We supply primary schools with coding equipment.
Teachers ask for a programmable floor robot that children steer from a tablet and that draws its route with a marker.

1. Volume is 20,000 a year. Factory cost is to be £30 or less with the battery, moulds apart.
2. The maker is a toy moulder with hand assembly. It has no paint shop and no glue line.
3. Without its marker the robot fits a store compartment of 185 × 185 × 110 mm. With it, the robot weighs 600 g at most.
4. It takes felt markers with barrels of 8 to 12 mm, up to 20 g. A child changes them without tools, and can raise the nib off the paper without taking the marker out. Ink must not reach the electronics.
5. After calibration, a 200 mm square closes within 5 mm.
6. It runs at 80 mm/s or more on paper, on boards tilted by up to 5 degrees, and on soft mats that give 2 mm.
7. It senses a touch of 3 N at the front or rear, obstacles ahead, light, sound and temperature. It stops at a table's edge, whichever way it approaches.
8. It answers with coloured lights and stored sounds, and takes its program over Bluetooth from 10 m.
9. It runs for 3 hours on a charge, and charges through the USB type B leads that schools own.
10. An adult can change the battery. Its closure needs a tool, and any screws stay with it.
11. Children will push it along and force its wheels round. The drive must survive that.
12. The back needs a fixed place to tie on a string or a card trailer. It must take the 67 N pull of toy standard ASTM F963, also straight up.

The designer's answer:

## What the brief asks in numbers

At 600 g the robot weighs 5.9 N. On a 5 degree board it needs 0.5 N for the slope, about 0.3 N for rolling and 0.2 N for the nib's drag. That is 1.0 N, or 0.5 N × 25 mm = 13 mN m at each 50 mm wheel. A speed of 80 mm/s means 31 rpm. The hard loads come from children: a wheel forced by hand, and 67 N at the back.

## A pen that stays put while the robot turns

The marker stands midway between the tyres, on the axle line. A pen 40 mm ahead would draw a 63 mm arc at every quarter turn.

| Choice | Taken | Rejected, and why |
|---|---|---|
| Pen position | between the wheels | ahead of the axle: corners become arcs |
| Motor | brushed, geared, with encoder | small geared stepper: at about 15 rpm it gives 39 mm/s |
| Raising the nib | by hand, on cams | servo: a motor, linkage and driver that add to the cost |
| Touch sensing | the whole shell floats | separate front and rear bars: more mouldings and guides |
| Left and right drive | one unit, turned half round about the pen | handed units: a second set of case moulds |

The track is 135 mm. A ball 57 mm ahead carries the nose, and a fixed skid guards the tail. The cell lies low in front. The main board lies above the motors at 45 mm, with a 22.4 mm hole for the pen tube.

## Gears that a child can force

The motor runs at about 4,500 rpm under load. Four meshes, 38:12 and three of 40:12, give 117:1, so the wheel turns at 38 rpm and the robot runs at 100 mm/s. Three stages would need wheels of 59 teeth, 29.5 mm across instead of 20.

- **Torque:** 0.5 mN m × 117 × 0.9⁴ = 38 mN m at each wheel, against 13 needed.
- **Forced wheel:** the middle gear is a slip clutch with four spring arms in a ring of notches. I estimate that it slips at 22 N mm. The stalled motor brings 2 × 11.1 × 0.81 = 18 N mm there, so it should not slip the clutch. A hand on the wheel meets 22 × 10.6 / 0.81 = 290 N mm. That is 30.5 N on the output gear's teeth, or 30.5 / (4.2 × 0.5 × 0.33) = 44 MPa. Without the clutch, a jerk of 0.5 N m would make it 76 MPa, more than acetal bears.
- **Bearings:** a 4 mm axle runs in two bronze bushes. Half the weight, 2.94 N, hangs 5.4 mm outside the outer bush over a span of 16.6 mm, which loads that bush with 3.9 N.
- **Resolution:** 12 counts × 117.3 = 1,407 a turn, or 0.11 mm of travel. Gear and wheel are pressed on knurls, so they add no play. Thinned teeth in the last mesh leave 2 × 0.04 × 25 / 9.5 = 0.2 mm at the tread. The tread is crowned, so it touches at its middle and the track stays defined.

## Holding any marker from 8 to 12 mm

Three spring fingers at each of two heights, 35 mm apart, centre the barrel. They close to 6.8 mm and open into a 12.5 mm throat. The sleeve's two pegs ride on cams with clicks at 2.5 and 5 mm of lift.

The child pushes the marker down to the paper at the first click, then turns the holder back. It now stands on the nib, and can follow the floor 2.5 mm down and 3.7 mm up. The second click lifts the nib 2.5 mm. A light spring and the weights press it with an estimated 0.4 to 0.5 N. A closed tube down to the chassis floor keeps ink off the boards.

A drip beside the holder's disc would miss that tube. It can leave the dome's well 14.2 mm from the pen's axis, and the bumper's travel adds 1.5 mm, which makes 15.7 mm. A soft tray on the pen collar, 15.8 mm in radius inside, is there to catch it. A rim of that width on the collar itself would cover the pen screws, so the tray is a piece of its own and goes on after them. The light sensor's board, just above, has a cut-out of 16 mm radius that lets a 3 mm drop past on the level. On a 5 degree tilt the drop lands 0.9 mm further out, so its edge can reach 15.7 + 0.9 + 1.5 = 18.1 mm and miss the tray. On its way it can also touch that board. The well's foot must shed drips nearer the axis, or tray and cut-out must be widened.

## The shell as bumper

The skirt carries the whole shell on four posts in chassis slots, free by 1.5 mm each way. The left slots guide with 0.3 mm of play; the right ones have 0.7 mm, so they cannot jam the left. Two springs centre it. The paddles meet their switches after 0.6 mm. At the slot's end the plungers are in by 0.9 mm of their 1.2, so the slots take the blow.

The tie point is a 4.8 mm polycarbonate hoop on two legs and two struts. If the struts take all 67 N, each bends at the edge of the dome's boss with 33.5 × 16.8 mm. On a section of 8 × 3.4 mm that is 37 MPa. A rib on the skirt's deck takes the pull on to the slides.

## Pieces, materials and moulds

With 20,000 a year and no paint, each colour is its own moulding, joined by screws, snaps and presses.

| Pieces | Material | Process, and what it asks |
|---|---|---|
| Chassis, skirt, nose panel, battery door | grey ABS | injection moulded; slides for the skirt's barrel and the tail's openings; door tapped |
| Face dish, light baffle, wheels, pen guide and collar, gear cases and covers, speaker clamp | ABS | injection moulded; about 1 degree of draft on walls |
| Visor, eye lens, fenders, lamp lenses, hub windows, rear cover, hoop, dome | PC | injection moulded; passes light, and is strong in hoop and dome |
| Gears, clutch, pen holder and sleeve, ball cup | acetal | injection moulded; slides and springs well |
| Tyres, drip tray | TPE | moulded; stretched over the wheel's ridge and the pen collar's neck |
| Motor pinions | brass | turned and hobbed |
| Axles | free-cutting steel | turned and knurled |
| Springs | stainless 304 | coiled |
| Pads | self-adhesive foam | die cut; no glue line |
| Boards | FR4 | etched and reflowed |

Motors, cell, speaker, switches, sensors, bushes, pins and screws are bought.

## Senses, supply and leads

Two 40 kHz cans behind the nose tubes find obstacles. Five sensors look down through the floor. The thermistor hangs in a floor window at the nose. Light sensor and microphone sit under pinholes in the dome.

The cell holds 3.7 V × 2 Ah = 7.4 Wh. At an estimated mean of 2.2 W that lasts 3.4 hours. Every lead ends in a plug. One lead joins the shell to the chassis, with a loop that lets the shell be lifted off before it is unplugged.

## Assembly and service

Both drives are built and closed as units. The chassis takes ball, sensors, nose, sockets and speaker, then drives, main board, pen guide and drip tray. The finished shell is lowered over it; its forks flare by 1.5 mm to find the springs. Four washer-head screws hold it from below, and are all that has to be undone to lift it off. Cell and door come last.

## Check against the brief

| Need | Verdict |
|---|---|
| 1 Cost | not costed; parts, boards and assembly have to be priced against £30; one drive unit for both sides, brushed motors and the hand-worked pen serve it |
| 2 No paint or glue line | met: colours are moulded in, pads are self-adhesive |
| 3 Size | met: 165 × 158 mm in 185 × 185, and 96.5 high in 110 with the holder fully raised |
| 3 Mass | 523 g with marker, an estimate; to be weighed |
| 4 Marker | barrels of 8 to 12 mm fit, and are changed by hand; the fingers' grip on the thinnest is to be tested |
| 4 Lift, ink | lift met: 2.5 mm; the closed tube holds ink from the nib, but a drip past the holder's disc can miss the tray on a tilted board; well or tray must change, then be tested |
| 5 Square within 5 mm | to be tested |
| 6 Speed and tilt | met by calculation: 100 mm/s against 80, 38 mN m against 13 |
| 6 Soft mat | clearance met: the lowest fixed part, the ball cup's lip, stands 3 mm up, which leaves 1 mm; speed there is to be tested |
| 7 Touch | to be tested; estimated 1.1 N, and 1.7 N at a corner |
| 7 Obstacles, light, sound, temperature | to be tested |
| 7 Table edge | missed on shallow approaches |
| 8 Lights and sounds | colour lamps and a speaker are planned in; to be tested |
| 8 Radio range | to be tested |
| 9 Three hours | 3.4 h by estimate with a new cell; 3 h allow 2.47 W, which leaves 0.27 W for the four added floor sensors; their draw is to be worked out, and the time tested |
| 9 USB type B | met: a USB 2.0 type B socket, charging at 0.5 A |
| 10 Battery closure | met: two captive screws |
| 11 Forced wheels | 44 MPa by calculation; clutch to be tested, also after creep in its arms |
| 12 Tie point | met for a string; open for a trailer, which must drag with less than about 1.1 N |
| 12 67 N pull | not shown: the dome begins to yield at an estimated 69 N, only 3% above; to be worked out and tested |

Besides the ink drips, these weak spots stay open:

- **Edges:** a front corner sensor lies 24 mm inside the wheel and 59 mm ahead of it. On a run within 22 degrees of the edge's line, the wheel gets there first. In reverse that angle is 50 degrees. Four more floor sensors, one straight ahead of each tyre and one straight behind, must meet the edge before the tyre does at any angle. Their room beside the wheel slots and the stopping distance have to be worked out, and they add to the cost.
- **Hoop:** a dome of ABS, which yields at about 45 MPa, would begin to yield at an estimated 52 N. Thicker bosses and ribs at its rear screws could leave sink marks in the white skin, so the dome is of PC instead. That is about as stiff and yields at about 60 MPa: 52 × 60 / 45 = 69 N. The margin over 67 N is too thin for an estimate. The stress at the dome's bosses and the struts' screw holes has to be worked out, and thin ribs added if it is too high, before the pull is tested. The hoop also moves with the shell, so a trailer that drags harder than about 1.1 N reads as a knock at the front. The buyer has yet to say how hard the trailers drag; stiffer bumper springs would allow more.
- **Supply:** all loads at once take an estimated 2.9 A through a 3 A plug. The four added sensors come on top of that, so the current is to be measured with them lit. If it passes 3 A, either the plug must be a stronger one, or the controller must dim the lamps while the motors stall.

I have yet to draw the four added sensors and the change against drips, so the model that follows has none of them. I won't release it until they are in.

design.py (build123d, millimetres) builds the pieces and their assembly, and ends with product, the parts list, where each made piece names the folder of its shop programs. Its other words: bodies: what moves as one, the first standing still; joins: how the copies of a body hold; joints: a tree, each at 0 in the pose drawn; holds_by: the pair that keeps a setting, or hand, or load; stops: copies that meet at the end of a range; couples: gears, screws, belts and cables; followers: pushed along until they touch; rolls: how it runs on the floor; springs: their two ends; cables: drawn only; order: each copy with the way it comes from, and how far; show: about six seconds of the product at work; along: threaded on before the wire is fixed; window: a spring in windows of both bodies; yearly: how many are made in a year; spec: the ratings, loads, sizes and flows of such a product; turn: leaves its place by turning; drives: what moves each axis; tools: tool points with their payload. Part 1 of 3:

FILE: design.py
"""Loti-Bot, a classroom floor robot that draws. It looks toward -y; the origin lies on the floor under the pen."""

import math
from functools import cache
from itertools import accumulate

from build123d import *


YEARLY = 20000
SIDES = (1, -1)  # left, right
DRAFT, SHUT_OFF = 1, 5  # degrees: on walls, and where the halves of a mould shut on each other
SEAM_GAP = 0.15
COVE = 1  # radius of the inside corners of chassis and skirt
VESTIGE = 0.6  # room for what is left of a gate

# Thread-forming screws: size, pilot, clearance hole, boss
SMALL, SMALL_PILOT, SMALL_CLEAR, SMALL_BOSS = 2.2, 1.7, 2.4, 4.5
LARGE, LARGE_PILOT, LARGE_CLEAR, LARGE_BOSS = 2.6, 2.0, 2.9, 5.4

# Axes
WHEEL_D, TRACK = 50, 135
AXLE_Z = WHEEL_D / 2
PEN_LOAD, PEN_TURN, PEN_FLOAT = 60, 120, 6.2  # degrees to the click for loading and to the one for travel; how far the holder can rise
BUMP = 1.5  # the shell floats this far each way along y

# Dome. Control rows of its profile: height, half width, front, rear, widest line
DOME_ROWS = [(24, 66, -86, 65, -6), (52, 65, -84, 63, 7), (69, 59, -55, 68, 11), (88.7, 35, -16, 49, 4), (88.7, 0, 1, 1, 1)]
DOME_FULLNESS, DOME_WALL = 2.4, 2.2
DOME_EDGE = [(-92, 32.5), (-83, 31.8), (-74, 31.8), (-64, 33), (-54, 35.5), (-40, 41), (-28, 46.5), (-16, 51.5), (-5, 54), (5, 54.5), (15, 52.5), (26, 47), (36, 41), (44, 37), (52, 35), (61, 32.5), (72, 32.3)]  # y, z
WELL_D, WELL_WALL, WELL_Z, WELL_RIM = 25.6, 1.4, 82.5, 0.8
PINHOLE, PINHOLE_AT = 2, (12, -16)
SENSOR_D, SENSOR_LENS, SENSOR_L, MIC_BOOT = 3.3, 2.9, 7.7, (4.8, 2.6)
PORT_D, PORT_Z = 5.4, 80  # a socket under each pinhole
VENT_LENGTHS, VENT_W, VENT_PITCH, VENT_Y = (6, 8.5, 6), 1.2, 3, 21.5
DOME_FRONT_SCREW, DOME_REAR_SCREW = (53.6, -37), (12, 56.5)

# Rear cover: its front edge and the crown strip in plan, its lower edge from the side
CROWN_STRIP = [(0, 30), (8, 28), (13.5, 21.5), (15.5, 11), (16.3, 1), (18.5, -5.5), (24, -9.3), (33, -11.3), (43, -13.3), (51, -14.6), (62, -16), (74, -17)]
COVER_SILL, COVER_FOOT = 63.5, 41
COVER_CORNER = [(-17, 78), (-14.3, 67), (-12.3, 64.3), (-8.5, COVER_SILL)]
COVER_WAVE = [(4, COVER_SILL), (11, 62.7), (19, 59.8), (28, 54), (37, 46.5), (42, 42.7), (48, COVER_FOOT)]
COVER_WALL = 2.2
COVER_SCREWS = [(47.3, -2.5, COVER_SILL), (27, 53, COVER_FOOT)]
COVER_PILOTS = (5.2, 14)
LUG, LUG_W, REAR_RIB_Y, REAR_RIB_W = 2, 6.4, 59, 2

# Visor and face, in the face's plane: x across, y up the face, z out of it
FACE_PLANE = Plane((0, -48, 50), x_dir=(1, 0, 0), z_dir=Vector(0, 0, 1).rotate(Axis.X, 42))
VISOR = [(0, 42.8), (14.5, 41), (28, 35.5), (39, 26.5), (46, 15), (48.8, 2.5), (46.5, -7.8), (39, -18.7), (28, -27.4), (15, -33), (0, -34.8)]
VISOR_WALL = 1.8
VISOR_TABS = [(0, 42.7, 90, 12), (47.9, -3.3, -13, 10), (-47.9, -3.3, 193, 10), (12.4, -33.6, -77, 9), (-12.4, -33.6, 257, 9)]  # x, y, heading, width
TAB_IN, TAB_OUT, TAB_DEPTHS, TAB_ROUND = 2.2, 2.2, (2.3, 3.7), 0.4
FLANGE_DEPTHS = (3.78, 5.6)
TAB_RECESS = (0.6, 7.5, 1)  # into the wall, under the skin, beside the tab
DISH_FLOOR, DISH_MOUTH = (-6, 39.5, 33, -20.5), (15, 48.5, 42.5, -36)  # z, half width, top, bottom
FACE_R, FACE_FRONT, FACE_BACK, FACE_WALL = 600, -0.8, -3.7, 1.8
EYE, EYE_AT, EYE_LEAN, EYE_CROWN_R, EYE_PROUD = (6.7, 10.5), (17, -0.4), 4, 60, 1.2
BROW = [(26.8, 13.8), (25, 17.5), (21, 21.3), (16, 23.8), (13, 23), (11.7, 20), (12.3, 17.3), (16, 17), (20.5, 16.1), (24.5, 14.2)]
FACE_SCREW, FACE_EAR_Z, FACE_EAR_W = (21, -12.3), 76.4, 6.4
FACE_EAR_Y = (FACE_SCREW[1] - 3, FACE_SCREW[1] + 3.2)  # its knee and its tip
CROWN_Z = FACE_EAR_Z - LUG
FACE_POSTS = [(0, -6), (0, 18)]
LIGHT_BOX = [(26, -13.5), (29.5, -2), (29.5, 17), (19, 26.5)]
LENS_WALL, BAFFLE_H, BAFFLE_WALL = 1.4, 5.5, 1.2
FACE_BOARD_Z = FACE_BACK - LENS_WALL - BAFFLE_H

# Skirt. Plan at the deck: x, y, and how far the front band stands proud of the wheel cover there
SKIRT = [(0, -85.7, 1), (22, -82.8, 1), (42.5, -74.2, 1), (59.3, -61, 1), (70, -46.3, 1.2), (75.6, -31, 1.3), (78, -13, 0.4), (78.7, 4, 0.3), (78.6, 19, 0.3), (77, 30, 0.3), (71, 37.5, 0.3), (50, 53.6, 0.3), (25, 63.8, 0.3), (0, 67, 0.3)]
SKIRT_ROWS = [(3, 0.2, 1.5), (27.5, 0, 0), (54, 2.3, 1.2)]  # height, drawn in at the sides, drawn in at the front
SKIRT_WALL = 2.6
SKIRT_INSIDE = [(2, 0.5), (12, 0.38), (22, 0.2), (32, -0.15), (43, -1), (55, -2.3)]  # height, how far its inside stands out
SEAM = [(-92, 32), (-83.5, 31.4), (-77, 30.4), (-67, 29.7), (-58, 29.5), (-50, 30.2), (-42, 33), (-34, 37.4), (-24, 43), (-14, 48), (-6, 50.5), (1, 51), (9, 49.5), (18, 45.3), (31, 37), (39, 33.6), (50, 32.1), (60, 32), (72, 32)]  # y, z
BAND_EDGE = [(-92, 3.6), (-78.5, 5.2), (-68, 7.6), (-57.5, 10.6), (-46, 14.7), (-41, 17.3), (-33.6, 22.3)]
CREASE = [BAND_EDGE[-1], (-26.5, 29.5), (-19, 38.5), (-12, 48.5), (-8, 56)]
SKIRT_FOOT = 7.5
ARCH = [BAND_EDGE[-1], (-27.8, 20.6), (-22.6, 17.5), (-17, 13.3), (-11, 9.3), (-3, SKIRT_FOOT)]
DECK_Z, DECK_TOP = 26.5, 28.5
DECK_FRONT = [(0, -68), (24, -68), (32, -60), (32, -33), (62, -33), (64.5, -30.5), (85, -30.5)]  # its ends reach back under the lamp strips' pins
DECK_REAR = [(0, 38.5), (42, 38.5), (46, 33), (85, 33)]
LEAD_NOTCH = (-10, 25, 47)  # from x, to x, to y: the rear shelf passes the main board's leads
DECK_RIB = (40, 49.4, 50.6, 36.5)  # half length, from y, to y, top: it takes a pull on the hoop to the slides
NOSE_HALF, NOSE_MOUTH, NOSE_BACK, NOSE_CORNER = 20.2, (21.3, 28.6), -79, (-84.3, 2.2)
FANG_Z, FANG_R = 4.9, 1.6
TAIL_HALF = 25
HEADLIGHT_D, HEADLIGHT_AT, HEADLIGHT_RIM = 12.6, (39, 17.6), 0.5
IR_D, IR_X, IR_PITCH, IR_L = 3.7, 50, 7.4, 8.6
IR_Z = [HEADLIGHT_AT[1] + side * IR_PITCH / 2 for side in SIDES]
HEADLIGHT_SCREW = (40, -65)
WINDOW_D, WINDOW_X, WINDOW_T, WINDOW_HOLE, WINDOW_CATCH = 24, 78.2, 1.2, 21.6, 72.8
WINDOW_LEG, WINDOW_LEG_W, WINDOW_BARB, WINDOW_KEY = 1, 4, 0.35, (2, 1.4)
WINDOW_BARB_Z = WINDOW_CATCH - 0.1 - WINDOW_X + WINDOW_T
WINDOW_TIP_Z = WINDOW_BARB_Z - 1.2
SLIDE_POSTS = [(38, -45), (41, 44.5)]
SLIDE_Z, SLIDE_PLATE, SLIDE_POST_D, SLOT_PLAY = 24, 2, 5.2, (0.3, 0.7)  # greased; the left slots guide, the right ones run free
SLIDE_POST_Z = SLIDE_Z - SLIDE_PLATE - 0.3

# Fenders: where their top meets the dome
FENDER_LINE = [(-92, 33), (-82, 33.7), (-75, 34.6), (-66, 36.3), (-56, 39), (-48, 41.7), (-39, 45.5), (-28, 50.2), (-17, 54.5), (-6, 57.4), (5, 58), (15, 55.8), (26, 50.3), (36, 44), (48, 38.3), (60, 35.3), (72, 34.5)]  # y, z
FENDER_WALL = 1.9
STRIP, STRIP_AT, STRIP_ANGLE, STRIP_SCREW, STRIP_PIN = (33, 8.5), (59.5, -44.8), 59.5, 2.5, 14.3  # lamp strip
FENDER_REAR_SCREW = (60.5, 36.5)

# Gates on faces that seat: x, y, diameter. The other piece has a pocket over each
SKIRT_GATE, DOME_GATE, FENDER_GATE = (73.9, 0, 2), (0, -84.1, 1.6), (FENDER_REAR_SCREW[0], FENDER_REAR_SCREW[1] - 1.7, 1.05)
GATE_PAD = (2.4, 46)  # width and foot of the pad inside the skirt's crest

# Hoop
HOOP = [(0, 76, 36.5), (25, 72.5, 35.5), (43, 65.5, 31.8), (52.5, 60, 28.3)]
HOOP_D, HOOP_SCREW, HOOP_LEG_ANGLE, HOOP_LEG = 4.8, (45, 49.7), 70, (13, 6.4, 3.4)
HOOP_BOSS_TOP = DECK_TOP + 5
STRUT_W, STRUT_TOP, STRUT_HEEL = 8, DECK_TOP + HOOP_LEG[2], 51.5  # two struts take a pull at its middle to the dome's rear screws
STRUT_UPPER, STRUT_LOWER = [(STRUT_HEEL, STRUT_TOP), (66.6, STRUT_TOP), (74.3, 37.6)], [(STRUT_HEEL + 0.1, DECK_TOP), (68, DECK_TOP), (76, 34.8)]

# Chassis. Its outline at the rim: x, y, corner radius
CHASSIS = [(26.5, -75.2, 5), (40, -69.5, 20), (52.5, -58, 8), (55, -42, 6), (62, -36.5, 12), (69, -33.5, 6), (73.6, -25, 18), (74.6, -10, 100), (74.8, 20, 20), (73.3, 27, 12), (68, 33.5, 20), (47, 50.3, 20), (24.3, 59, 1.5), (24.3, 63, 2.5)]
FLOOR_Z, FLOOR_TOP, RIM_Z, TAIL_Z, CHASSIS_WALL, WALL_FRONT, BILGE_R = 7, 9, SLIDE_Z, 26, 2, -55.5, 1.5
WHEEL_SLOT, HUB_NOTCH = (63, 71.6, 20.5), (16.5, 12.5)  # from x, to x, half length; half length, sill
TOWER, TOWER_WALL, TOWER_DRAFT = (11, 8), 1.5, 1.5
SPRING_AT, SPRING_Z, SPRING_D, SPRING_WIRE, SPRING_L, SPRING_FREE, SPRING_COILS = (27.5, 46), 20, 5, 0.3, 10, 13, 8
TROUGH_WALL, FORK_TIP_Z, FORK_LEAD, POST_LEAD, SLOT_LEAD = 1.5, 13.5, BUMP, 0.6, 0.4
SKID_AT, SKID_Z = (0, 56), 4
BALL_D, BALL_Y, CUP_SCREW, CUP_FLANGE, CUP_LIP_Z = 10, -57, (10, 1.5), 1.6, 3
CELL, CELL_X, CELL_Y = (52, 34, 10), -4.1, -30  # lithium polymer cell 103450, with its protection circuit
CELL_PLUG, CELL_PLUG_AT, PARTITION = (5.8, 17, 10), (27.3, -32.7), 1.2  # JST XH, 3 poles; it lies beside the cell, behind the door
PAD, PAD_R, PAD_T, PAD_SQUEEZE, SPEAKER_PAD_D = (30, 20), 3, 2, 0.6, 12
BAY, BAY_WALL, DOOR_T, DOOR_SCREW, DOOR_EAR = (30.8, 17.5), 2, 2.4, (20, -52.5), 7
HOOK_AT, HOOK_TAB, HOOK_W, HOOK_T, HOOK_TOE = (26, -7.2), 6, 5, 1.8, 2.5
CAPTIVE, CAPTIVE_PITCH, CAPTIVE_L, CAPTIVE_THREAD, CAPTIVE_NECK, CAPTIVE_HEAD = 2.5, 0.45, 10, 3.5, 1.8, (5, 1.3)
INSERT_D, INSERT_L, INSERT_TOP = 3.5, 4, 14.8
DOOR_SLOT_W, DOOR_SLOT_WALL, DOOR_SLOT_LEAD = CAPTIVE + 0.4, 1.5, 0.3  # under each insert
BAY_ROOF = FLOOR_Z + CELL[2] + PAD_T - PAD_SQUEEZE
SPEAKER_AT, SPEAKER_D, SPEAKER_H, CLAMP_SPAN, CLAMP_T = (-21, 21), 28, 5, 35, 2
CLAMP_Z = FLOOR_TOP + SPEAKER_H + PAD_T - PAD_SQUEEZE

# Nose
NOSE_Y, NOSE_T, NOSE_W, NOSE_Z, NOSE_SEAM = -77, 1.6, 53, (FLOOR_Z, 26.2), (9.6, 0.3)
TUBE_AT, TUBE_D, TUBE_BORE, TUBE_MOUTH, TUBE_BACK = (13.7, 19.3), 14, 10.8, -80.5, -63
NOSE_SCREW, FRONT_SCREW = (24, -70.5), (24, 13.3)
CAN_D, CAN_H = 10, 7
LENS_FLANGE, LENS_SPAN, LENS_FOOT, LENS_SEAT, LENS_TAB = 1.2, (30.5, 48.6), 10.5, DECK_Z - COVE - 0.1, 1.5

# Circuit boards
BOARD, FRONT_BOARD_T, THIN_BOARD = 1.6, 1.2, 1
MAIN_BOARD, MAIN_Z, MAIN_HOLE, MAIN_POSTS = (37.5, -22, 37), 45, 22.4, [(0, 31), (34, 33.5)]  # half width, front, rear
POST_D, POST_PILOT = 6, 8
FRONT_BOARD, FRONT_Y, FRONT_NOTCH = (28, 10.5, 25.7), -60, (5.5, 15.5)  # half width, bottom, top
EDGE_BOARD = [(27, -74.5), (39, -68.5), (48, -60.5), (48, -55.5), (37, -55.5), (29, -66)]
NOSE_EYE, CORNER_EYE, TAIL_EYE, THERMISTOR_AT, FLOOR_WINDOW = (0, -69.5), (43.5, -59), (17, 42.5), (-13, -69.5), 5.5  # sensors that look through the floor
CORNER_BOARD, CORNER_Y, CORNER_SCREW_X = (35, 53.5, 6.2), -61, 46  # from x, to x, half height
CROWN_BOARD, CROWN_NOTCH_R = (26, -18.8, 0), 16  # a drip from the dome's well passes the notch
SOCKET_BOARD, SOCKET_TOP = (21.5, 39, 60.4), 13
SOCKET_SCREWS = [(18.7, 50), (-18.3, 53.3)]  # the left boss leaves room for the power switch's legs as the board slides into the tail
USB, USB_MOUTH, USB_OPENING, USB_LEG, USB_LEG_D = (12, 16.3, 11), 62.6, (13, 12), (6, 52.3), 2.3  # USB 2.0 type B
POWER_SWITCH, POWER_X, POWER_TRAVEL, KNOB = (8.6, 4.4, 4.7), 14.5, 2, (2, 4, 2)  # C&K OS102011MA1Q
POWER_Y, POWER_LUG_PITCH, POWER_LUG_D = SOCKET_BOARD[2] - POWER_SWITCH[1] / 2 - 0.2, 8.2, 1.5
POWER_LUGS = [(POWER_X + side * POWER_LUG_PITCH / 2, POWER_Y) for side in SIDES]
BUMP_SWITCH, PLUNGER, PLUNGER_TRAVEL = (8.6, 5, 4), 1.5, 1.2
BUMP_SWITCHES = [(13.5, 43, 1), (-13.5, 47, -1)]  # x, y, and the way that the plunger looks
PADDLE_REACH = BUMP_SWITCH[1] / 2 + PLUNGER + 0.6
REAR_IR, REAR_IR_Z, REAR_IR_D = (-11.5, -17.5), SOCKET_TOP + 0.4, 3.2
FRONT_PLUGS = {"cell": 28, "front board": 15.5, "edge board": 4.5, "right motor": -7, "shell": -20.5}  # along the main board's front edge
REAR_PLUGS = {"socket board": 21.8, "left motor": 8.2, "speaker": -6.5}
FRONT_BOARD_PLUG, SOCKET_BOARD_PLUG, CROWN_PLUG_Y = (0, 21), (0, 42), -5.1
FACE_PLUG, FACE_SIDE_PLUG_Y, FACE_CORNER_PLUG_X, FACE_CROWN_PLUG_X = (-11, -3), 3, 19, 12

# Wheel drive, in its own frame: z along the axle and outward, y up
DRIVE_X = 45
MODULE, PINION, CLUSTER, OUTPUT, SHIFT, THINNING = 0.5, 12, 40, 38, 0.3, 0.04
TRAIN_ANGLES = (170, 55, -10, -20)  # from each shaft to the next, from the axle to the motor
FIRST_GEAR_Z, GEAR_STEP, WHEEL_FACE, PINION_FACE, END_PLAY = 2.6, 2.8, 2.2, 4.8, 0.15
OUTPUT_Z, OUTPUT_FACE = FIRST_GEAR_Z + 3 * GEAR_STEP, 4.2
CLUTCH_WEB, CLUTCH_RIM, CLUTCH_HUB, CLUTCH_FACE, THRUST_D = 0.9, 2, 2, 3.2, 4.2
NOTCHES, NOTCH_R, NOTCH_DEPTH, CLUTCH_PRELOAD = 24, 7.4, 0.45, 0.1
ARM_R, ARM_T, ARM_SPAN, SPOKE_W = 6.65, 0.95, 75, 1.4
CASE = [(-27, -15.8), (24, -15.8), (28, -5), (28, 14), (13, 23.8), (-9, 26.8), (-27, 15)]
CASE_FLOOR, CASE_WALL, CASE_H, LID_T, LID_LIP = 2, 1.6, 15.6, 2, (1, 1.5)
CASE_SCREWS, COVER_PILOT_Z = [(-21.5, -7.5), (20, -8.5), (-18.3, 14.8)], 8
LIP_GAPS = [(-30, -14, -17, -2), (13, 30, -17, -2), (-30, -7, 9, 30)]  # beside the screws: from x, to x, from y, to y
SHELF_Z, SHELF_T, SHELF_W, SHELF_SCREWS, SHELF_PIN = 15, 2, 10, (-13, 7), -3
CASE_EAR_AT, CASE_EAR_END, CASE_EAR_Z, CASE_EAR_T = (31.3, 11), 34.1, 7, 3  # two ears next to the wheel take its load: x and z of their screws
GUSSET_T, GUSSET_H = 1.4, 10
PIN_D, PIN_L, PIN_GRIP, PIN_LEAD, GEAR_BORE = 2, 18, 0.02, 0.2, 2.1
PIN_PLAY, PIN_FLOAT = 0.03, 0.3  # in the cover: where a pin is held, and what is added where it is free
PIN_TOP = CASE_H + LID_T - 1  # both its holes are blind
PIN_Z = PIN_TOP - PIN_L
PIN_ROOM, PIP_D, PIP_H = 0.7, 4.4, 0.6  # over a pin's end, for the longest that its standard allows; a pip on the cover closes each hole
COVER_GATE = (8, 0)  # on a fourth pip, so that it is cut level with the others
BUSH_BORE, BUSH_D, BUSH_L, BUSH_FLANGE = 4, 6, 3, (8, 1)
AXLE_D, WAIST_D, KNURL_D, WHEEL_SEAT_D, KNURL_GRIP, AXLE_ENDS = BUSH_BORE - 0.04, 3.5, 4.2, 3.7, 0.04, (-3, 26)
WAIST_Z, KNURL_Z = (OUTPUT_Z - GEAR_STEP - 0.4, OUTPUT_Z - 0.4), (OUTPUT_Z, CASE_H - END_PLAY)  # the waist lets the last cluster pass
HUB_D, HUB_Z = 7.4, (CASE_H + LID_T + BUSH_FLANGE[1] + END_PLAY, AXLE_ENDS[1] + 1.4)
CLIP_GROOVE, CLIP_D, CLIP_T, GROOVE_W = 3.2, 7, 0.6, 0.7  # DIN 6799 3.2
GROOVE_Z = -BUSH_FLANGE[1] - END_PLAY - GROOVE_W
MOTOR_CAN, MOTOR_ANGLE, MOTOR_SCREWS, MOTOR_BOSS, MOTOR_SHAFT = (20, 15, 25), 70, 12, 6, 2
PINION_Z, PINION_L, PINION_BORE = 2.5, 3.5, MOTOR_SHAFT
SHAFT_L, SHAFT_KNURL, SHAFT_RIDGES, RIDGE_W = 9.5, 2.08, 6, 0.15
RIM_D, RIM_W, RIDGE, TYRE_W, TYRE_STRETCH = 44, 7, (1, 2), 6, 1

# Pen holder
PEN_BORE, BARREL_D, BARREL_Z, BARREL_PLAY = 12.8, 17.4, 40, 0.2
DISC_D, DISC_Z = 22.2, (81.5, 83.8)
GRIP, GRIP_TOP = (6.5, 11, 3.8), 90.3  # from x, to x, thickness; the tabs stop short of the well's rim, by the bumper's travel
SPIGOT_D, SPIGOT_Z, BARB, BARB_W, BARB_Z = 15.2, 75, 0.35, 4, (76, 78)
FINGER_BORE, FINGER_L, FINGER_ANGLES = 6.8, 22, (56, 46)  # at root and tip
LOW_FINGER_T, HIGH_FINGER_T = (1.6, 0.9), (1.2, 0.85)
RUNNER_Z, RUNNER_T, RUNNER_ANGLES = 24, (1.8, 1.4), (38, 34)
PEG_D, PEG_Z, PEG_R = 3, 51.5, 10.9
CAM = [(0, 0), (PEN_LOAD - 15, 3.1), (PEN_LOAD, 2.5), (PEN_TURN - 15, 5.6), (PEN_TURN, 5)]  # degrees, lift
SEAT_D, SEAT_Z = 22.4, (60, 61.2)
PEN_SPRING_D, PEN_SPRING_WIRE, PEN_SPRING_L, PEN_SPRING_FREE, PEN_SPRING_COILS = 20, 0.7, 18, 19.5, 6
GUIDE_TOP, GUIDE_D, GUIDE_FOOT, PEN_SCREW_X, EAR_T = 59.2, 25.2, 18.5, 17.5, 2
COLLAR_WALL = 1.5
DRIP_TRAY = (15.8, 0.9, 1.5, 3)  # inner radius, wall, floor, height


def both(*points):
    """Each point on the left and on the right."""
    return [(side * p[0], *p[1:]) for p in points for side in SIDES]


def whole(half):
    """A closed outline from its half at +x, which starts and ends on the centre line."""
    return [*half, *((-p[0], *p[1:]) for p in half[-2:0:-1])]


def paired(half):
    """A closed outline from its half at +x, which keeps off the centre line."""
    return [*half, *((-p[0], *p[1:]) for p in half[::-1])]


def polar(radius, degrees, centre=(0, 0)):
    return centre[0] + radius * math.cos(math.radians(degrees)), centre[1] + radius * math.sin(math.radians(degrees))


def lean(height, degrees=DRAFT):
    return abs(height) * math.tan(math.radians(degrees))


def grown(points, by):
    """The points of a closed outline, each moved outward; by is one distance, or one for each point."""
    turn = math.copysign(1, sum(a[0] * b[1] - a[1] * b[0] for a, b in zip(points, points[1:] + points[:1])))
    out = []
    for k, p in enumerate(points):
        a, here, b = (Vector(*q[:2]) for q in (points[k - 1], p, points[(k + 1) % len(points)]))
        way = ((here - a).normalized() + (b - here).normalized()).normalized() * turn * (by[k] if isinstance(by, list) else by)
        out.append((p[0] + way.Y, p[1] - way.X))
    return out


def smooth(sections):
    """A solid through closed splines; each section is a height and its points. Two sections give a taper, three a barrel."""
    first, heights = sections[0][1], [z for z, _ in sections]
    if len(sections) < 4:
        share = lambda k, z: math.prod((z - h) / (heights[k] - h) for h in heights if h != heights[k])
        levels = [heights[0] + (heights[-1] - heights[0]) * k / 5 for k in range(6)]
        sections = [(z, [[sum(share(k, z) * points[i][c] for k, (_, points) in enumerate(sections)) for c in (0, 1)] for i in range(len(first))]) for z in levels]
    steps = [0, *accumulate(math.dist(a[:2], b[:2]) for a, b in zip(first, first[1:] + first[:1]))]
    return Solid.make_loft([Wire([Edge.make_spline([Vector(p[0], p[1], z) for p in points], periodic=True, parameters=steps)]) for z, points in sections])


def beneath(*curves, floor=-10):
    """All that lies under curves of (y, z), from side to side; straight lines join them."""
    with BuildPart() as tool:
        with BuildSketch(Plane.YZ):
            with BuildLine():
                for curve, after in zip(curves, [*curves[1:], None]):
                    Spline(*curve) if len(curve) > 2 else Line(*curve)
                    if after and after[0] != curve[-1]:
                        Line(curve[-1], after[0])
                Polyline(curves[-1][-1], (curves[-1][-1][0], floor), (curves[0][0][0], floor), curves[0][0])
            make_face()
        extrude(amount=100, both=True)
    return tool.part


@cache
def traced(*points):
    curve = Edge.make_spline([Vector(*p) for p in points])
    return [curve @ (k / 300) for k in range(301)]


def height(points, y):
    """The height at y of a curve of (y, z)."""
    a, b = next((a, b) for a, b in zip(traced(*points), traced(*points)[1:]) if b.X >= y)
    return a.Y + (b.Y - a.Y) * (y - a.X) / (b.X - a.X)


def last(holds, low, high):
    """The greatest value for which a condition still holds."""
    for _ in range(22):
        low, high = ((low + high) / 2, high) if holds((low + high) / 2) else (low, (low + high) / 2)
    return low


def block(x0, x1, y0, y1, z0, z1):
    return Solid.make_box(abs(x1 - x0), abs(y1 - y0), abs(z1 - z0), Plane((min(x0, x1), min(y0, y1), min(z0, z1))))


def posts(places, root, tip, d, draft=0.9, plane=Plane.XY):
    """Drafted bosses or core pins from the height root to the height tip, where they are d across."""
    way = plane.z_dir * math.copysign(1, tip - root)
    at = [Plane(plane.from_local_coords((p[0], p[1], root)), z_dir=way) for p in places]
    return [Solid.make_cone(d / 2 + lean(tip - root, draft), d / 2, abs(tip - root), a) if draft else Solid.make_cylinder(d / 2, abs(tip - root), a) for a in at]


def holes(places, mouth, end, d, lead=0.3, plane=Plane.XY, draft=0):
    """Holes from the height mouth to the height end, with a lead-in."""
    way = math.copysign(1, end - mouth)
    outline = [(0, mouth), (d / 2 + lead, mouth), *([(d / 2, mouth + way * lead)] if lead else []), (d / 2 - lean(end - mouth, draft), end), (0, end)]
    return [plane.location * Pos(p[0], p[1]) * turned(outline) for p in places]


def pilots(places, mouth, end, d, plane=Plane.XY):
    """Drafted holes for thread-forming screws."""
    return holes(places, mouth, end, d + 0.1, 0.25, plane, 0.8)


def rib(x0, x1, y0, y1, root, tip, draft=DRAFT):
    """A drafted rib or pocket with that rectangle at its tip."""
    (x0, x1), (y0, y1) = sorted((x0, x1)), sorted((y0, y1))
    a, b = ([(x0 - g, y0 - g, z), (x1 + g, y0 - g, z), (x1 + g, y1 + g, z), (x0 - g, y1 + g, z)] for g, z in ((lean(tip - root, draft), root), (0, tip)))
    return Solid(Shell([Face(Wire.make_polygon(f)) for f in (a, b, *((a[k - 1], a[k], b[k], b[k - 1]) for k in range(4)))]))


def ovals(places, root, tip, length, wide, draft=DRAFT):
    """Drafted bosses or cores, long in y, with that size at the tip."""
    with BuildPart() as oval:
        with BuildSketch(Plane.XY.offset(tip)):
            SlotOverall(length, wide, rotation=90)
        extrude(amount=root - tip, taper=-draft)
    return [Pos(x, y) * oval.part for x, y in places]


def rounded(points, radius=None):
    """A polygon with round corners; a point's third value is its own radius."""
    with BuildSketch() as outline:
        Polygon(*[p[:2] for p in points], align=None)
        for p in points:
            fillet(outline.vertices().sort_by_distance(p[:2])[0], radius or p[2])
    return outline.sketch.face() if outline.sketch.face().normal_at().Z > 0 else -outline.sketch.face()


def inset(face, by):
    return Face(face.outer_wire().offset_2d(-by))


def turned(outline):
    """A solid of revolution about z, from its points (radius, height)."""
    return Solid.revolve(Face(Wire.make_polygon([(r, 0, z) for r, z in outline])), 360, Axis.Z)


def level(part, z):
    """The largest flat face at that height."""
    return part.faces().filter_by(Plane.XY).filter_by(lambda face: abs(face.center().Z - z) < 0.01).sort_by(SortBy.AREA)[-1]


def gate_pockets(gates, face, way):
    """Room for the vestiges of another piece's gates, which look up (1) or down (-1) at the height face."""
    return [pocket for x, y, d in gates for pocket in posts([(x, y)], face - way, face + way * VESTIGE, d + 0.3, SHUT_OFF)]


def handed(solid):
    return [solid, solid.mirror(Plane.YZ)]


def cut(*tools):
    add([t for group in tools for t in (group if isinstance(group, list) else [group])], mode=Mode.SUBTRACT)


# ---- The skin


def dome_row(t, depth):
    """Height, half width, front, rear and widest line of the dome's section t (0 base, 1 crown), depth under its skin."""
    shares = [(1, 0), (1, 0.1), (0.9, 0.6), (0.3, 1), (0, 1)]
    rows = [(z - depth * down, half - depth * side, front + depth * side, rear - depth * side, mid) for (z, half, front, rear, mid), (side, down) in zip(DOME_ROWS, shares)]
    return [sum(math.comb(4, k) * t**k * (1 - t) ** (4 - k) * row[i] for k, row in enumerate(rows)) for i in range(5)]


def in_dome(x, y, z, depth=0):
    _, half, front, rear, mid = dome_row(last(lambda t: dome_row(t, depth)[0] < z, -0.1, 0.999), depth)
    return abs(x / half) ** DOME_FULLNESS + abs((y - mid) / ((front if y < mid else rear) - mid)) ** DOME_FULLNESS < 1


@cache
def dome(depth=0):
    """The dome as one solid, depth under its skin."""
    sections = []
    for t in (-0.1, 0, 0.1, 0.2, 0.3, 0.4, 0.5, 0.6, 0.7, 0.8, 0.9, 0.97):
        z, half, front, rear, mid = dome_row(t, depth)
        ways = [polar(1, 90 + 15 * k) for k in range(24)]
        reach = [(abs(c) ** DOME_FULLNESS + abs(s) ** DOME_FULLNESS) ** (-1 / DOME_FULLNESS) for c, s in ways]
        sections.append((z, [(half * c * r, mid + (rear - mid if s > 0 else mid - front) * s * r) for (c, s), r in zip(ways, reach)]))
    return smooth(sections)


def on_face(shape):
    """A shape of the product's frame, seen from the face's plane."""
    return shape.moved(FACE_PLANE.location.inverse())


def visor_prism(grow=0):
    return smooth([(z, grown(whole(VISOR), grow - (z - 6) * lean(1, 2))) for z in (-12, 40)])


def cover_room(gap=0):
    """What the rear cover takes out of the dome."""
    ends = [(90, CROWN_STRIP[-1][1] - 2), (90, -60)]
    half = [*CROWN_STRIP, *ends, (0, -60)]
    wires = []
    for z in (35, 95):
        points = [Vector(x, y, z) for x, y in grown(whole(half), gap + (85 - z) * lean(1))]
        edge = points[1 - len(CROWN_STRIP):] + points[: len(CROWN_STRIP)]
        steps = [0, *accumulate(math.dist(a, b) for a, b in zip(CROWN_STRIP[::-1], CROWN_STRIP[-2::-1]))]
        curve = Edge.make_spline(edge, parameters=steps + [2 * steps[-1] - s for s in steps[-2::-1]])
        corners = [edge[-1], Vector(edge[-1].X, -60, z), Vector(edge[0].X, -60, z), edge[0]]
        wires.append(Wire([curve, *(Edge.make_line(a, b) for a, b in zip(corners, corners[1:]))]))
    with BuildPart() as sill:
        with BuildSketch(Plane.YZ):
            with BuildLine():
                Spline(*[(y + gap, z) for y, z in COVER_CORNER], tangents=[(0.2, -1), (1, 0)])
                Line((COVER_CORNER[-1][0] + gap, COVER_SILL), COVER_WAVE[0])
                Spline(*COVER_WAVE, tangents=[(1, 0), (1, 0)])
                Polyline(COVER_WAVE[-1], (72, COVER_FOOT), (72, 92), (COVER_CORNER[0][0] + gap, 92), (COVER_CORNER[0][0] + gap, COVER_CORNER[0][1]))
            make_face()
        extrude(amount=70, both=True)
        cut(Solid.make_loft(wires, True))
    return sill.part


def skirt_plan(grow=0, proud=0, sides=0, front=0, start=1):
    """The skirt's outline, starting at the nose (1) or at the tail (-1)."""
    plan = whole(SKIRT[::start])
    points = grown(plan, [grow + proud * p[2] for p in plan])
    return [(x * (1 - sides / SKIRT[7][0]), y * (1 + front / SKIRT[0][1])) for x, y in points]


@cache
def skirt_skin(proud, grow=0):
    """The barrel of the wheel covers (proud 0) or of the front band (proud 1)."""
    return smooth([(z, skirt_plan(grow, proud, sides, front, -1 if proud else 1)) for z, sides, front in SKIRT_ROWS])


@cache
def skirt_room(grow=0):
    """The skirt's inside, which opens downward."""
    return smooth([(z, skirt_plan(grow + out - SKIRT_WALL)) for z, out in SKIRT_INSIDE])


@cache
def fender_rows():
    """For each station: its heading, then radius and height of the seam and of the line on the dome."""
    rows = []
    for heading in (-80, -72, -64, -56, -48, -41, -34, -27, -20, -12, -4, 4, 12, 19, 25, 31, 38, 46, 54, 62, 71):
        way = Vector(*polar(1, heading))
        outer = 72
        for _ in range(3):
            seam = height(SEAM, outer * way.Y)
            outer = max((p - Vector(0, 0, seam)).dot(way) for p, _ in skirt_skin(1).find_intersection_points(Axis((0, 0, seam), way)))
        inner = last(lambda r: in_dome(r * way.X, r * way.Y, height(FENDER_LINE, r * way.Y)), 40, outer)
        rows.append((heading, outer, seam, inner, height(FENDER_LINE, inner * way.Y)))
    return rows


def fender_body(depth=0, first=0, count=None):
    """The fender as a solid that runs on into dome and skirt, depth under its skin."""
    wires = []
    for heading, outer, seam, inner, top in fender_rows()[first:count]:
        wide, high = outer - inner, top - seam
        at = lambda r, z: Vector(*polar(r, heading), z)
        poles = [at(outer - depth, seam - 0.7 - depth), at(outer - 0.2 - depth, seam + 0.8 + 0.25 * high - 0.8 * depth), at(outer - 0.6 - 0.33 * wide - 0.5 * depth, seam + 0.6 + 0.6 * high - 1.1 * depth), at(inner - 2.5 - 0.2 * depth, top + 0.6 - depth)]
        corners = [poles[-1], at(inner - 2.5 - 0.2 * depth, 20 - depth), at(outer - depth + 0.5, 20 - depth), poles[0]]
        wires.append(Wire([Edge.make_bezier(*poles), *(Edge.make_line(a, b) for a, b in zip(corners, corners[1:]))]))
    return Solid.make_loft(wires)


# ---- The shell


def dome_lug(x, y, top, deep, d, draft=DRAFT):
    """A shelf that reaches from the dome's wall to a screw."""
    with BuildPart() as lug:
        with BuildSketch(Plane.XY.offset(top)):
            SlotCenterPoint((x, y + 4) if y > 30 else (x + math.copysign(4, x), y), (x, y), d)
        extrude(amount=-deep, taper=draft)
    return lug.part


def make_dome():
    with BuildPart() as inside:
        add(posts([(0, 0)], 92, WELL_Z, WELL_D + 2 * WELL_WALL))
        add(posts(both(DOME_FRONT_SCREW), 62, DECK_TOP, LARGE_BOSS) + posts(both(FACE_SCREW), 88, FACE_EAR_Z, SMALL_BOSS))
        add([dome_lug(x, y, z + 1, LUG + 1, LUG_W) for x, y, z in both(*COVER_SCREWS)])
        add([dome_lug(x, y, COVER_FOOT + 1, COVER_FOOT + 1 - DECK_TOP - 4.5, REAR_RIB_W) for x, y in both((DOME_REAR_SCREW[0], REAR_RIB_Y))])
        add(posts(both(DOME_REAR_SCREW), COVER_FOOT + 1, STRUT_TOP, LARGE_BOSS + 0.1) + posts(both(PINHOLE_AT), 88, PORT_Z, PORT_D))
        add(dome(DOME_WALL / 2), mode=Mode.INTERSECT)
    with BuildPart() as part:
        add(dome())
        cut(dome(DOME_WALL))
        cut(beneath(DOME_EDGE) - rib(-NOSE_HALF + 0.2, NOSE_HALF - 0.2, -90, -72, 40, DECK_TOP))
        cut(visor_prism().moved(FACE_PLANE.location))
        add(inside.part)
        cut(cover_room())
        with BuildSketch(Plane.XY.offset(90)):
            with Locations(*both(PINHOLE_AT)):
                Rectangle(PINHOLE, PINHOLE)
            for k, long in enumerate(VENT_LENGTHS, -1):
                with Locations((k * VENT_PITCH, VENT_Y)):
                    SlotOverall(long, VENT_W, rotation=90)
        extrude(amount=-9, mode=Mode.SUBTRACT)
        cut(posts([(0, 0)], WELL_Z - 1, 90, WELL_D - 0.1, DRAFT))
        fillet(part.edges(Select.LAST).filter_by(GeomType.BSPLINE).filter_by(lambda edge: edge.bounding_box().max.Y < WELL_D / 2 + 1), WELL_RIM)
        cut(
            pilots(both(DOME_FRONT_SCREW), DECK_TOP, DECK_TOP + 16, LARGE_PILOT),
            pilots(both(DOME_REAR_SCREW), STRUT_TOP, COVER_FOOT + 1, LARGE_PILOT),
            holes(both(PINHOLE_AT), PORT_Z, CROWN_Z + SENSOR_L + 0.1, SENSOR_D + 0.2),
            pilots(both(FACE_SCREW), FACE_EAR_Z, FACE_EAR_Z + 5.2, SMALL_PILOT),
            *[holes(both((x, y)), z - LUG - 1, z + 1, SMALL_CLEAR, 0) for x, y, z in COVER_SCREWS],
        )
    return part.part


def make_rear_cover():
    # It is translucent, with a fine dot grain that is etched into the cavity; it is drawn smooth and opaque
    with BuildPart() as room:
        add(dome(COVER_WALL))
        cut(*[posts(both((x, y)), 85, z - 1, SMALL_BOSS - 0.3) for x, y, z in COVER_SCREWS])
    with BuildPart() as part:
        add(dome())
        cut(room.part)
        add(cover_room(SEAM_GAP), mode=Mode.INTERSECT)
        cut(*[pilots(both((x, y)), z, z + deep, SMALL_PILOT) for (x, y, z), deep in zip(COVER_SCREWS, COVER_PILOTS)])
    return part.part


def visor_tabs():
    return [Pos(x, y) * Rot(0, 0, heading) * block(-TAB_IN, TAB_OUT, -wide / 2, wide / 2, -12, 20) for x, y, heading, wide in VISOR_TABS]


def make_visor():
    """It goes in from inside; five tabs lie between the dome and the face's flange. The two steep ones at the sides have a round lower edge."""
    tabs = Compound(visor_tabs())
    with BuildPart() as room:
        add(on_face(dome(VISOR_WALL)))
        cut(tabs - on_face(dome(TAB_DEPTHS[1])))
    with BuildPart() as part:
        add(on_face(dome()))
        add(visor_prism(-SEAM_GAP), mode=Mode.INTERSECT)
        add(tabs & on_face(dome(TAB_DEPTHS[0])))
        cut(room.part)
        fillet([part.edges().filter_by(lambda e: side * e.center().X > VISOR_TABS[1][0]).filter_by(lambda e: e.length > 8).sort_by(Axis.Z)[0] for side in SIDES], TAB_ROUND)
    return part.part


def dish(grow=0):
    """The wall round the face plate."""
    wide, top, bottom = VISOR[5][0], VISOR[0][1], VISOR[-1][1]
    return smooth([(z, grown([(x * half / wide, low + (y - bottom) * (high - low) / (top - bottom)) for x, y in whole(VISOR)], grow)) for z, half, high, low in (DISH_FLOOR, DISH_MOUTH)])


def cap(radius, apex, reach, base, at=(0, 0)):
    """A solid with a spherical top."""
    with BuildPart() as lens:
        with BuildSketch(Plane.XZ):
            with BuildLine():
                rim = (reach, apex - radius + math.sqrt(radius**2 - reach**2))
                RadiusArc((0, apex), rim, radius)
                Polyline(rim, (reach, base), (0, base), (0, apex))
            make_face()
        revolve(axis=Axis.Z)
    return lens.part.moved(Location((*at, 0), (0, 0, 90)))


def eye_shapes(grow=0, brows=True):
    with BuildSketch() as shapes:
        with Locations(EYE_AT):
            Ellipse(EYE[0] + grow, EYE[1] + grow, rotation=EYE_LEAN)
        if brows:
            with BuildLine():
                Spline(*grown(BROW, grow), periodic=True)
            make_face()
        mirror(about=Plane.YZ)
    return shapes.sketch


def eye_prisms(grow, z, high=5, brows=True):
    foot, top = (eye_shapes(by, brows).faces().sort_by(lambda f: (round(f.center().X), f.center().Y)) for by in (grow, grow - lean(high, 1.5)))
    return [Solid.make_loft([Pos(0, 0, z) * a.outer_wire(), Pos(0, 0, z + high) * b.outer_wire()], True) for a, b in zip(foot, top)]


def face_ear(x):
    """A forked ear under a boss of the dome; its root runs along the face's pull."""
    z, out, up = FACE_EAR_Z, FACE_PLANE.z_dir, FACE_PLANE.y_dir
    knee, tip = (Vector(0, y, z) for y in FACE_EAR_Y)
    outline = [tip, knee, knee + out * 4, knee + out * 4 - up * 3.6, knee - up * 3.6 + out * 0.55, tip - Vector(0, 0, LUG)]
    outline[4] += out * ((z - LUG - outline[4].Z) / out.Z)
    ear = Solid.extrude(Face(Wire.make_polygon([p + Vector(x - FACE_EAR_W / 2, 0, 0) for p in outline])), (FACE_EAR_W, 0, 0))
    fork = FACE_PLANE.to_local_coords(knee).Y
    return on_face(ear) - block(x - SMALL_CLEAR / 2, x + SMALL_CLEAR / 2, fork, fork + 12, -12, 12)


def tab_recesses():
    """A shallow panel in the dish's wall under each of the visor's tabs."""
    deep, reach, margin = TAB_RECESS
    panels = Compound([Pos(x, y) * Rot(0, 0, heading) * rib(-12, 4, -wide / 2 - margin, wide / 2 + margin, 25, -12) for x, y, heading, wide in VISOR_TABS])
    return (panels & dish(deep)) - on_face(dome(reach))

def make_face_dish():
    rim = [TAB_OUT + 3 * max(0, -y / abs(VISOR[-1][1])) ** 4 for _, y in whole(VISOR)]
    with BuildPart() as room:
        add(on_face(dome(FLANGE_DEPTHS[1])))
        cut(dish(FACE_WALL) - block(-60, 60, -60, 60, -20, FACE_BACK))
        fillet(room.edges(Select.LAST).sort_by(SortBy.LENGTH)[-1], FACE_WALL / 2)
    with BuildPart() as bowl:
        add(dish())
        cut(cap(FACE_R, FACE_FRONT, 60, -10))
        fillet(bowl.edges(Select.LAST).sort_by(SortBy.LENGTH)[-1], FACE_WALL / 2)
    with BuildPart() as part:
        add(on_face(dome(FLANGE_DEPTHS[0])))
        add(smooth([(z, grown(whole(VISOR), [r + lean(1, 2) * z for r in rim])) for z in (-14, 40)]), mode=Mode.INTERSECT)
        cut(room.part)
        cut(bowl.part)
        under_chin = on_face(block(-60, 60, -100, 0, 0, DECK_TOP))  # its chin stands on the deck
        cut(under_chin, [on_face(block(x - PORT_D / 2, x + PORT_D / 2, y - PORT_D / 2, 0, CROWN_Z, 90)) for x, y in both(PINHOLE_AT)])
        cut(tab_recesses())
        add([face_ear(x) & on_face(dome(FLANGE_DEPTHS[0] + 0.4)) for x, _ in both(FACE_SCREW)])
        add(posts(FACE_POSTS, FACE_BACK, FACE_BOARD_Z, SMALL_BOSS))
        extrude(eye_shapes().moved(Pos(0, 0, -5)), 6, dir=(0, 0, 1), mode=Mode.SUBTRACT)
        cut(pilots(FACE_POSTS, FACE_BOARD_Z, FACE_BACK, SMALL_PILOT))
    return part.part


def light_box(grow=0):
    outline = rounded(paired(LIGHT_BOX), 4)
    return inset(outline, -grow) if grow else outline


def make_eye_lens():
    """Two eyes and two brows on one flange."""
    with BuildPart() as part:
        add(eye_prisms(-SEAM_GAP, FACE_BACK))
        crowns = [cap(EYE_CROWN_R, FACE_FRONT - 0.2 + EYE_PROUD, EYE[1] + 1.5, -6, at) for at in both(EYE_AT)]
        brows = cap(FACE_R, FACE_FRONT + 0.5, 40, -6) & block(-40, 40, 12, 40, -6, 5)
        add(Compound([*crowns, brows]), mode=Mode.INTERSECT)
        extrude(light_box().moved(Pos(0, 0, FACE_BACK)), LENS_WALL, dir=(0, 0, -1))
        cut(eye_prisms(-1.8, FACE_BACK - LENS_WALL, 3, brows=False))
        cut(holes(FACE_POSTS, FACE_BACK, FACE_BACK - LENS_WALL, SMALL_BOSS + 0.5))
    return part.part


def make_light_baffle():
    """Keeps the lamps' light in, and clamps the eye lens. Its origin lies on the lamp board"""
    with BuildPart() as part:
        extrude(light_box(), BAFFLE_H, dir=(0, 0, 1), taper=DRAFT)
        extrude(light_box(-BAFFLE_WALL - 0.2), BAFFLE_H, dir=(0, 0, 1), taper=-DRAFT, mode=Mode.SUBTRACT)
        add(rib(-BAFFLE_WALL / 2, BAFFLE_WALL / 2, LIGHT_BOX[0][1] + 0.5, LIGHT_BOX[-1][1] - 0.5, 0, BAFFLE_H))
        add(posts(FACE_POSTS, 0, BAFFLE_H, SMALL_BOSS + 0.4 + 2 * BAFFLE_WALL))
        cut(posts(FACE_POSTS, BAFFLE_H, 0, SMALL_BOSS + 0.3))
    return part.part


STRIP_SCREW_AT = polar(STRIP_SCREW, STRIP_ANGLE, STRIP_AT)
STRIP_PIN_AT = polar(STRIP_PIN, STRIP_ANGLE, STRIP_AT)


def nose_gap():
    """The dome's chin lies between the rounded ends of band and fenders."""
    y, r = NOSE_CORNER
    with BuildPart() as gap:
        with BuildSketch(Plane.XY.offset(DECK_TOP)):
            add(rounded(paired([(NOSE_HALF + 10, -95, 1), (NOSE_HALF + 10, y + 0.5, 1), (NOSE_HALF, y, r), (NOSE_HALF, -70, 1)])))
        extrude(amount=12, taper=-DRAFT)
    return gap.part


@cache
def make_left_fender():
    bosses = [(STRIP_SCREW_AT, DECK_TOP + THIN_BOARD), (FENDER_REAR_SCREW, DECK_TOP)]
    with BuildPart() as feet:
        add([p for at, z in bosses for p in posts([at], 50, z, SMALL_BOSS)])
        add(fender_body(FENDER_WALL / 2, 2, -1), mode=Mode.INTERSECT)
    with BuildPart() as part:
        add(fender_body())
        cut(beneath(SEAM))
        cut(fender_body(FENDER_WALL, 2, -2))
        cut(dome(-SEAM_GAP))
        cut(nose_gap(), block(-10, TAIL_HALF, 0, 100, 0, 60))
        add(feet.part)
        cut(*[pilots([at], z, 38.5, SMALL_PILOT) for at, z in bosses])
        cut(gate_pockets([SKIRT_GATE], height(SEAM, SKIRT_GATE[1]), 1))
    return part.part


def make_right_fender():
    with BuildPart() as part:
        add(mirror(make_left_fender(), Plane.YZ, mode=Mode.PRIVATE))
    return part.part


def hoop_leg(grow=0, high=HOOP_LEG[2]):
    length, wide, _ = HOOP_LEG
    return Pos(*HOOP_SCREW) * Rot(0, 0, HOOP_LEG_ANGLE) * rib(-SMALL_BOSS / 2 - 0.6, length, -wide / 2 - grow + 0.2, wide / 2 + grow - 0.2, *((DECK_TOP + high, DECK_TOP) if grow else (DECK_TOP, DECK_TOP + high)))


HOOP_PATH = [*((-x, y, z) for x, y, z in HOOP[:0:-1]), *HOOP]


def along_strut(outline):
    """A profile of (y, z) over the width of the left strut."""
    with BuildPart() as strut:
        with BuildSketch(ALONG_X.offset(DOME_REAR_SCREW[0])):
            Polygon(*outline, align=None)
        extrude(amount=STRUT_W, both=True)
        add(rib(DOME_REAR_SCREW[0] - STRUT_W / 2, DOME_REAR_SCREW[0] + STRUT_W / 2, 40, 80, 60, DECK_TOP, 0.6), mode=Mode.INTERSECT)
    return strut.part


def make_hoop():
    with BuildPart() as part:
        with BuildLine() as path:
            Spline(*HOOP_PATH)
        with BuildSketch(Plane(path.line @ 0, x_dir=(path.line % 0).cross(Vector(0, 0, 1)).cross(path.line % 0), z_dir=path.line % 0)):
            Circle(HOOP_D / 2)
        sweep()
        fillet(part.edges().filter_by(lambda e: e.length < 20), 1.5)
        add(handed(hoop_leg()) + posts(both(HOOP_SCREW), DECK_TOP, HOOP_BOSS_TOP, SMALL_BOSS + 0.1))
        add(handed(along_strut(STRUT_LOWER + STRUT_UPPER[::-1])))
        cut(pilots(both(HOOP_SCREW), DECK_TOP, HOOP_BOSS_TOP, SMALL_PILOT), posts(both(DOME_REAR_SCREW), DECK_TOP, STRUT_TOP, LARGE_CLEAR))
    return part.part


ALONG_Y = Plane((0, 0, 0), x_dir=(1, 0, 0), z_dir=(0, -1, 0))  # its y is the product's z, and its z runs forward
ALONG_X = Plane.YZ


def lamp_holes(grow=0, sides=SIDES):
    lamps = [(HEADLIGHT_AT, HEADLIGHT_D), *(((IR_X, z), IR_D) for z in IR_Z)]
    return [p for (x, z), d in lamps for p in posts([(side * x, z) for side in sides], 90, 58, d + grow - 0.4, 0.6, ALONG_Y)]


def nose_mouth():
    """It leaves a fang with a rounded tip on each side."""
    top, bottom = NOSE_MOUTH
    with BuildPart() as mouth:
        with BuildSketch(ALONG_Y.offset(70)):
            add(rounded(paired([(bottom + 4, 0, 0.5), (bottom + 4, FANG_Z - 1, 0.5), (bottom, FANG_Z, FANG_R), (top, DECK_Z, 1.5)])))
        extrude(amount=25)
    return mouth.part


def over_shelves():
    """All above the deck's front shelf, and above its rear one. Their ends lean, as the halves of the mould shut there."""
    return [rib(-90, 90, y0, y1, 60, DECK_Z + 1, SHUT_OFF) for y0, y1 in ((-100, DECK_FRONT[-1][1] + 1), (DECK_REAR[-1][1] - 1, 90))]


def over_deck():
    """The skirt's inside above the two shelves of its deck, which opens upward."""
    return [smooth([(z, skirt_plan(out - SKIRT_WALL, start=start)) for z, out in ((DECK_TOP - 1, 0.3), (56, 0.7))]) & room for start, room in zip((-1, 1), over_shelves())]


def window_seats(side):
    seat = posts([(0, AXLE_Z)], side * 82, side * (WINDOW_X - WINDOW_T), WINDOW_D + 0.2, plane=ALONG_X) + posts([(0, AXLE_Z)], side * 80, side * 72, WINDOW_HOLE, 0.6, ALONG_X)
    return [*seat, block(side * 74, side * 80, -WINDOW_KEY[0] / 2 - 0.1, WINDOW_KEY[0] / 2 + 0.1, AXLE_Z - WINDOW_D / 2 + 0.1, AXLE_Z + WINDOW_D / 2 - 0.1)]


def skirt_deck():
    """Two shelves that carry the shell, with sliding pads and posts, switch paddles, and forks that flare to find the springs"""
    slides, inner, mouth = both(*SLIDE_POSTS), SPRING_L / 2, SPRING_L / 2 + FORK_LEAD
    fork = [(inner, SPRING_Z + SPRING_D / 2 + 0.3), (inner + 0.06, SPRING_Z - SPRING_D / 2), (mouth, FORK_TIP_Z), (mouth + 0.6, FORK_TIP_Z), (mouth + 0.8, DECK_Z)]
    with BuildPart() as deck:
        with BuildSketch(Plane.XY.offset(DECK_Z)):
            Polygon(*rim_of_deck(), align=None)
            Polygon(*whole([*DECK_FRONT, *DECK_REAR[::-1]]), align=None, mode=Mode.SUBTRACT)
        extrude(amount=DECK_TOP - DECK_Z)
        cut(block(*LEAD_NOTCH[:2], 0, LEAD_NOTCH[2], DECK_Z, DECK_TOP))
        add(posts(slides, DECK_Z, SLIDE_Z, 8) + posts(slides, SLIDE_Z, SLIDE_POST_Z + POST_LEAD, SLIDE_POST_D, 0))
        add(posts(slides, SLIDE_POST_Z + POST_LEAD, SLIDE_POST_Z, SLIDE_POST_D - 2 * POST_LEAD, 45))
        for x, y in both(SPRING_AT):
            with BuildSketch(ALONG_X.offset(x)):
                with Locations((y, 0)):
                    Polygon(*paired(fork), align=None)
            extrude(amount=1, both=True)
            cut([rib(x + way * 0.7, x + way * 2, y - 10, y + 10, FORK_TIP_Z, DECK_Z, 0.6) for way in SIDES])
        add([rib(x - 2.5, x + 2.5, y + way * PADDLE_REACH, y + way * (PADDLE_REACH + 2), DECK_Z, SOCKET_TOP + 1, 0.6) for x, y, way in BUMP_SWITCHES])
        add(posts(both(HEADLIGHT_SCREW), DECK_Z, LENS_SEAT, SMALL_BOSS) + posts(both(HEADLIGHT_SCREW), DECK_TOP, DECK_TOP + 3.2, SMALL_BOSS) + posts(both(STRIP_PIN_AT), DECK_TOP, DECK_TOP + 1.6, 1.8, 0))
        cut(
            holes(slides, SLIDE_POST_Z, DECK_TOP, LARGE_PILOT),
            holes(both(HEADLIGHT_SCREW), LENS_SEAT, DECK_TOP + 4, SMALL_PILOT),
            holes(both(DOME_FRONT_SCREW, DOME_REAR_SCREW), DECK_Z, DECK_TOP, LARGE_CLEAR, 0),
            holes(both(STRIP_SCREW_AT, FENDER_REAR_SCREW, HOOP_SCREW), DECK_Z, DECK_TOP, SMALL_CLEAR, 0),
        )
    return deck.part


def rim_of_deck():
    """A line within the skirt's wall."""
    line = Edge.make_spline([Vector(*p) for p in skirt_plan(-SKIRT_WALL / 2)], periodic=True)
    return [(p.X, p.Y) for p in (line @ (k / 60) for k in range(60))]


def make_skirt():
    """The grey ring is the bumper: its deck carries the whole shell and slides on the chassis"""
    with BuildPart() as part:
        add(skirt_skin(1))
        cut(beneath(CREASE, [CREASE[-1], (75, CREASE[-1][1])]) - skirt_skin(0))
        cut(skirt_room() - rib(-40, 40, -100, NOSE_BACK, DECK_TOP - 0.5, 0, -0.6))
        cut(over_deck())
        cut(lamp_holes())
        chamfer(part.edges(Select.LAST).filter_by(lambda edge: edge.length > 2 * HEADLIGHT_D).sort_by(Axis.Y)[:2], HEADLIGHT_RIM)
        catches = [rib(side * WINDOW_CATCH, side * 76.4, way * (WINDOW_HOLE / 2 - 1), way * (WINDOW_HOLE / 2 + 1.4), 55, AXLE_Z - 6, 0.6) for side in SIDES for way in SIDES]  # the hub windows' legs catch behind them
        gate_pad = rib(WINDOW_CATCH, 76.4, SKIRT_GATE[1] - GATE_PAD[0] / 2, SKIRT_GATE[1] + GATE_PAD[0] / 2, 55, GATE_PAD[1], 0.6)
        add([*catches, gate_pad, skirt_deck()])
        cut(*[window_seats(side) for side in SIDES])
        fillet([edge for edge in part.edges().filter_by(GeomType.BSPLINE) if edge.length > 20 and edge.bounding_box().size.Z < 0.01 and DECK_Z - 0.1 < (edge @ 0).Z < DECK_TOP + 0.1], COVE)
        strut_room = rib(DOME_REAR_SCREW[0] - STRUT_W / 2 - SEAM_GAP, DOME_REAR_SCREW[0] + STRUT_W / 2 + SEAM_GAP, 60, 72, 40, DECK_TOP)
        cut(nose_mouth(), nose_gap(), rib(-TAIL_HALF, TAIL_HALF, 60, 80, 0, DECK_Z), handed(hoop_leg(SEAM_GAP, 8)), handed(strut_room))
        cut(beneath(BAND_EDGE, ARCH, [ARCH[-1], (76, SKIRT_FOOT)]))
        add(beneath(SEAM), mode=Mode.INTERSECT)
        add(rib(-DECK_RIB[0], *DECK_RIB[:3], DECK_TOP, DECK_RIB[3]))
        fillet(part.edges(Select.LAST).filter_by(Axis.X).group_by(Axis.Z)[0], COVE / 2)
        cut(gate_pockets([DOME_GATE, *both(FENDER_GATE)], DECK_TOP, -1))
    return part.part
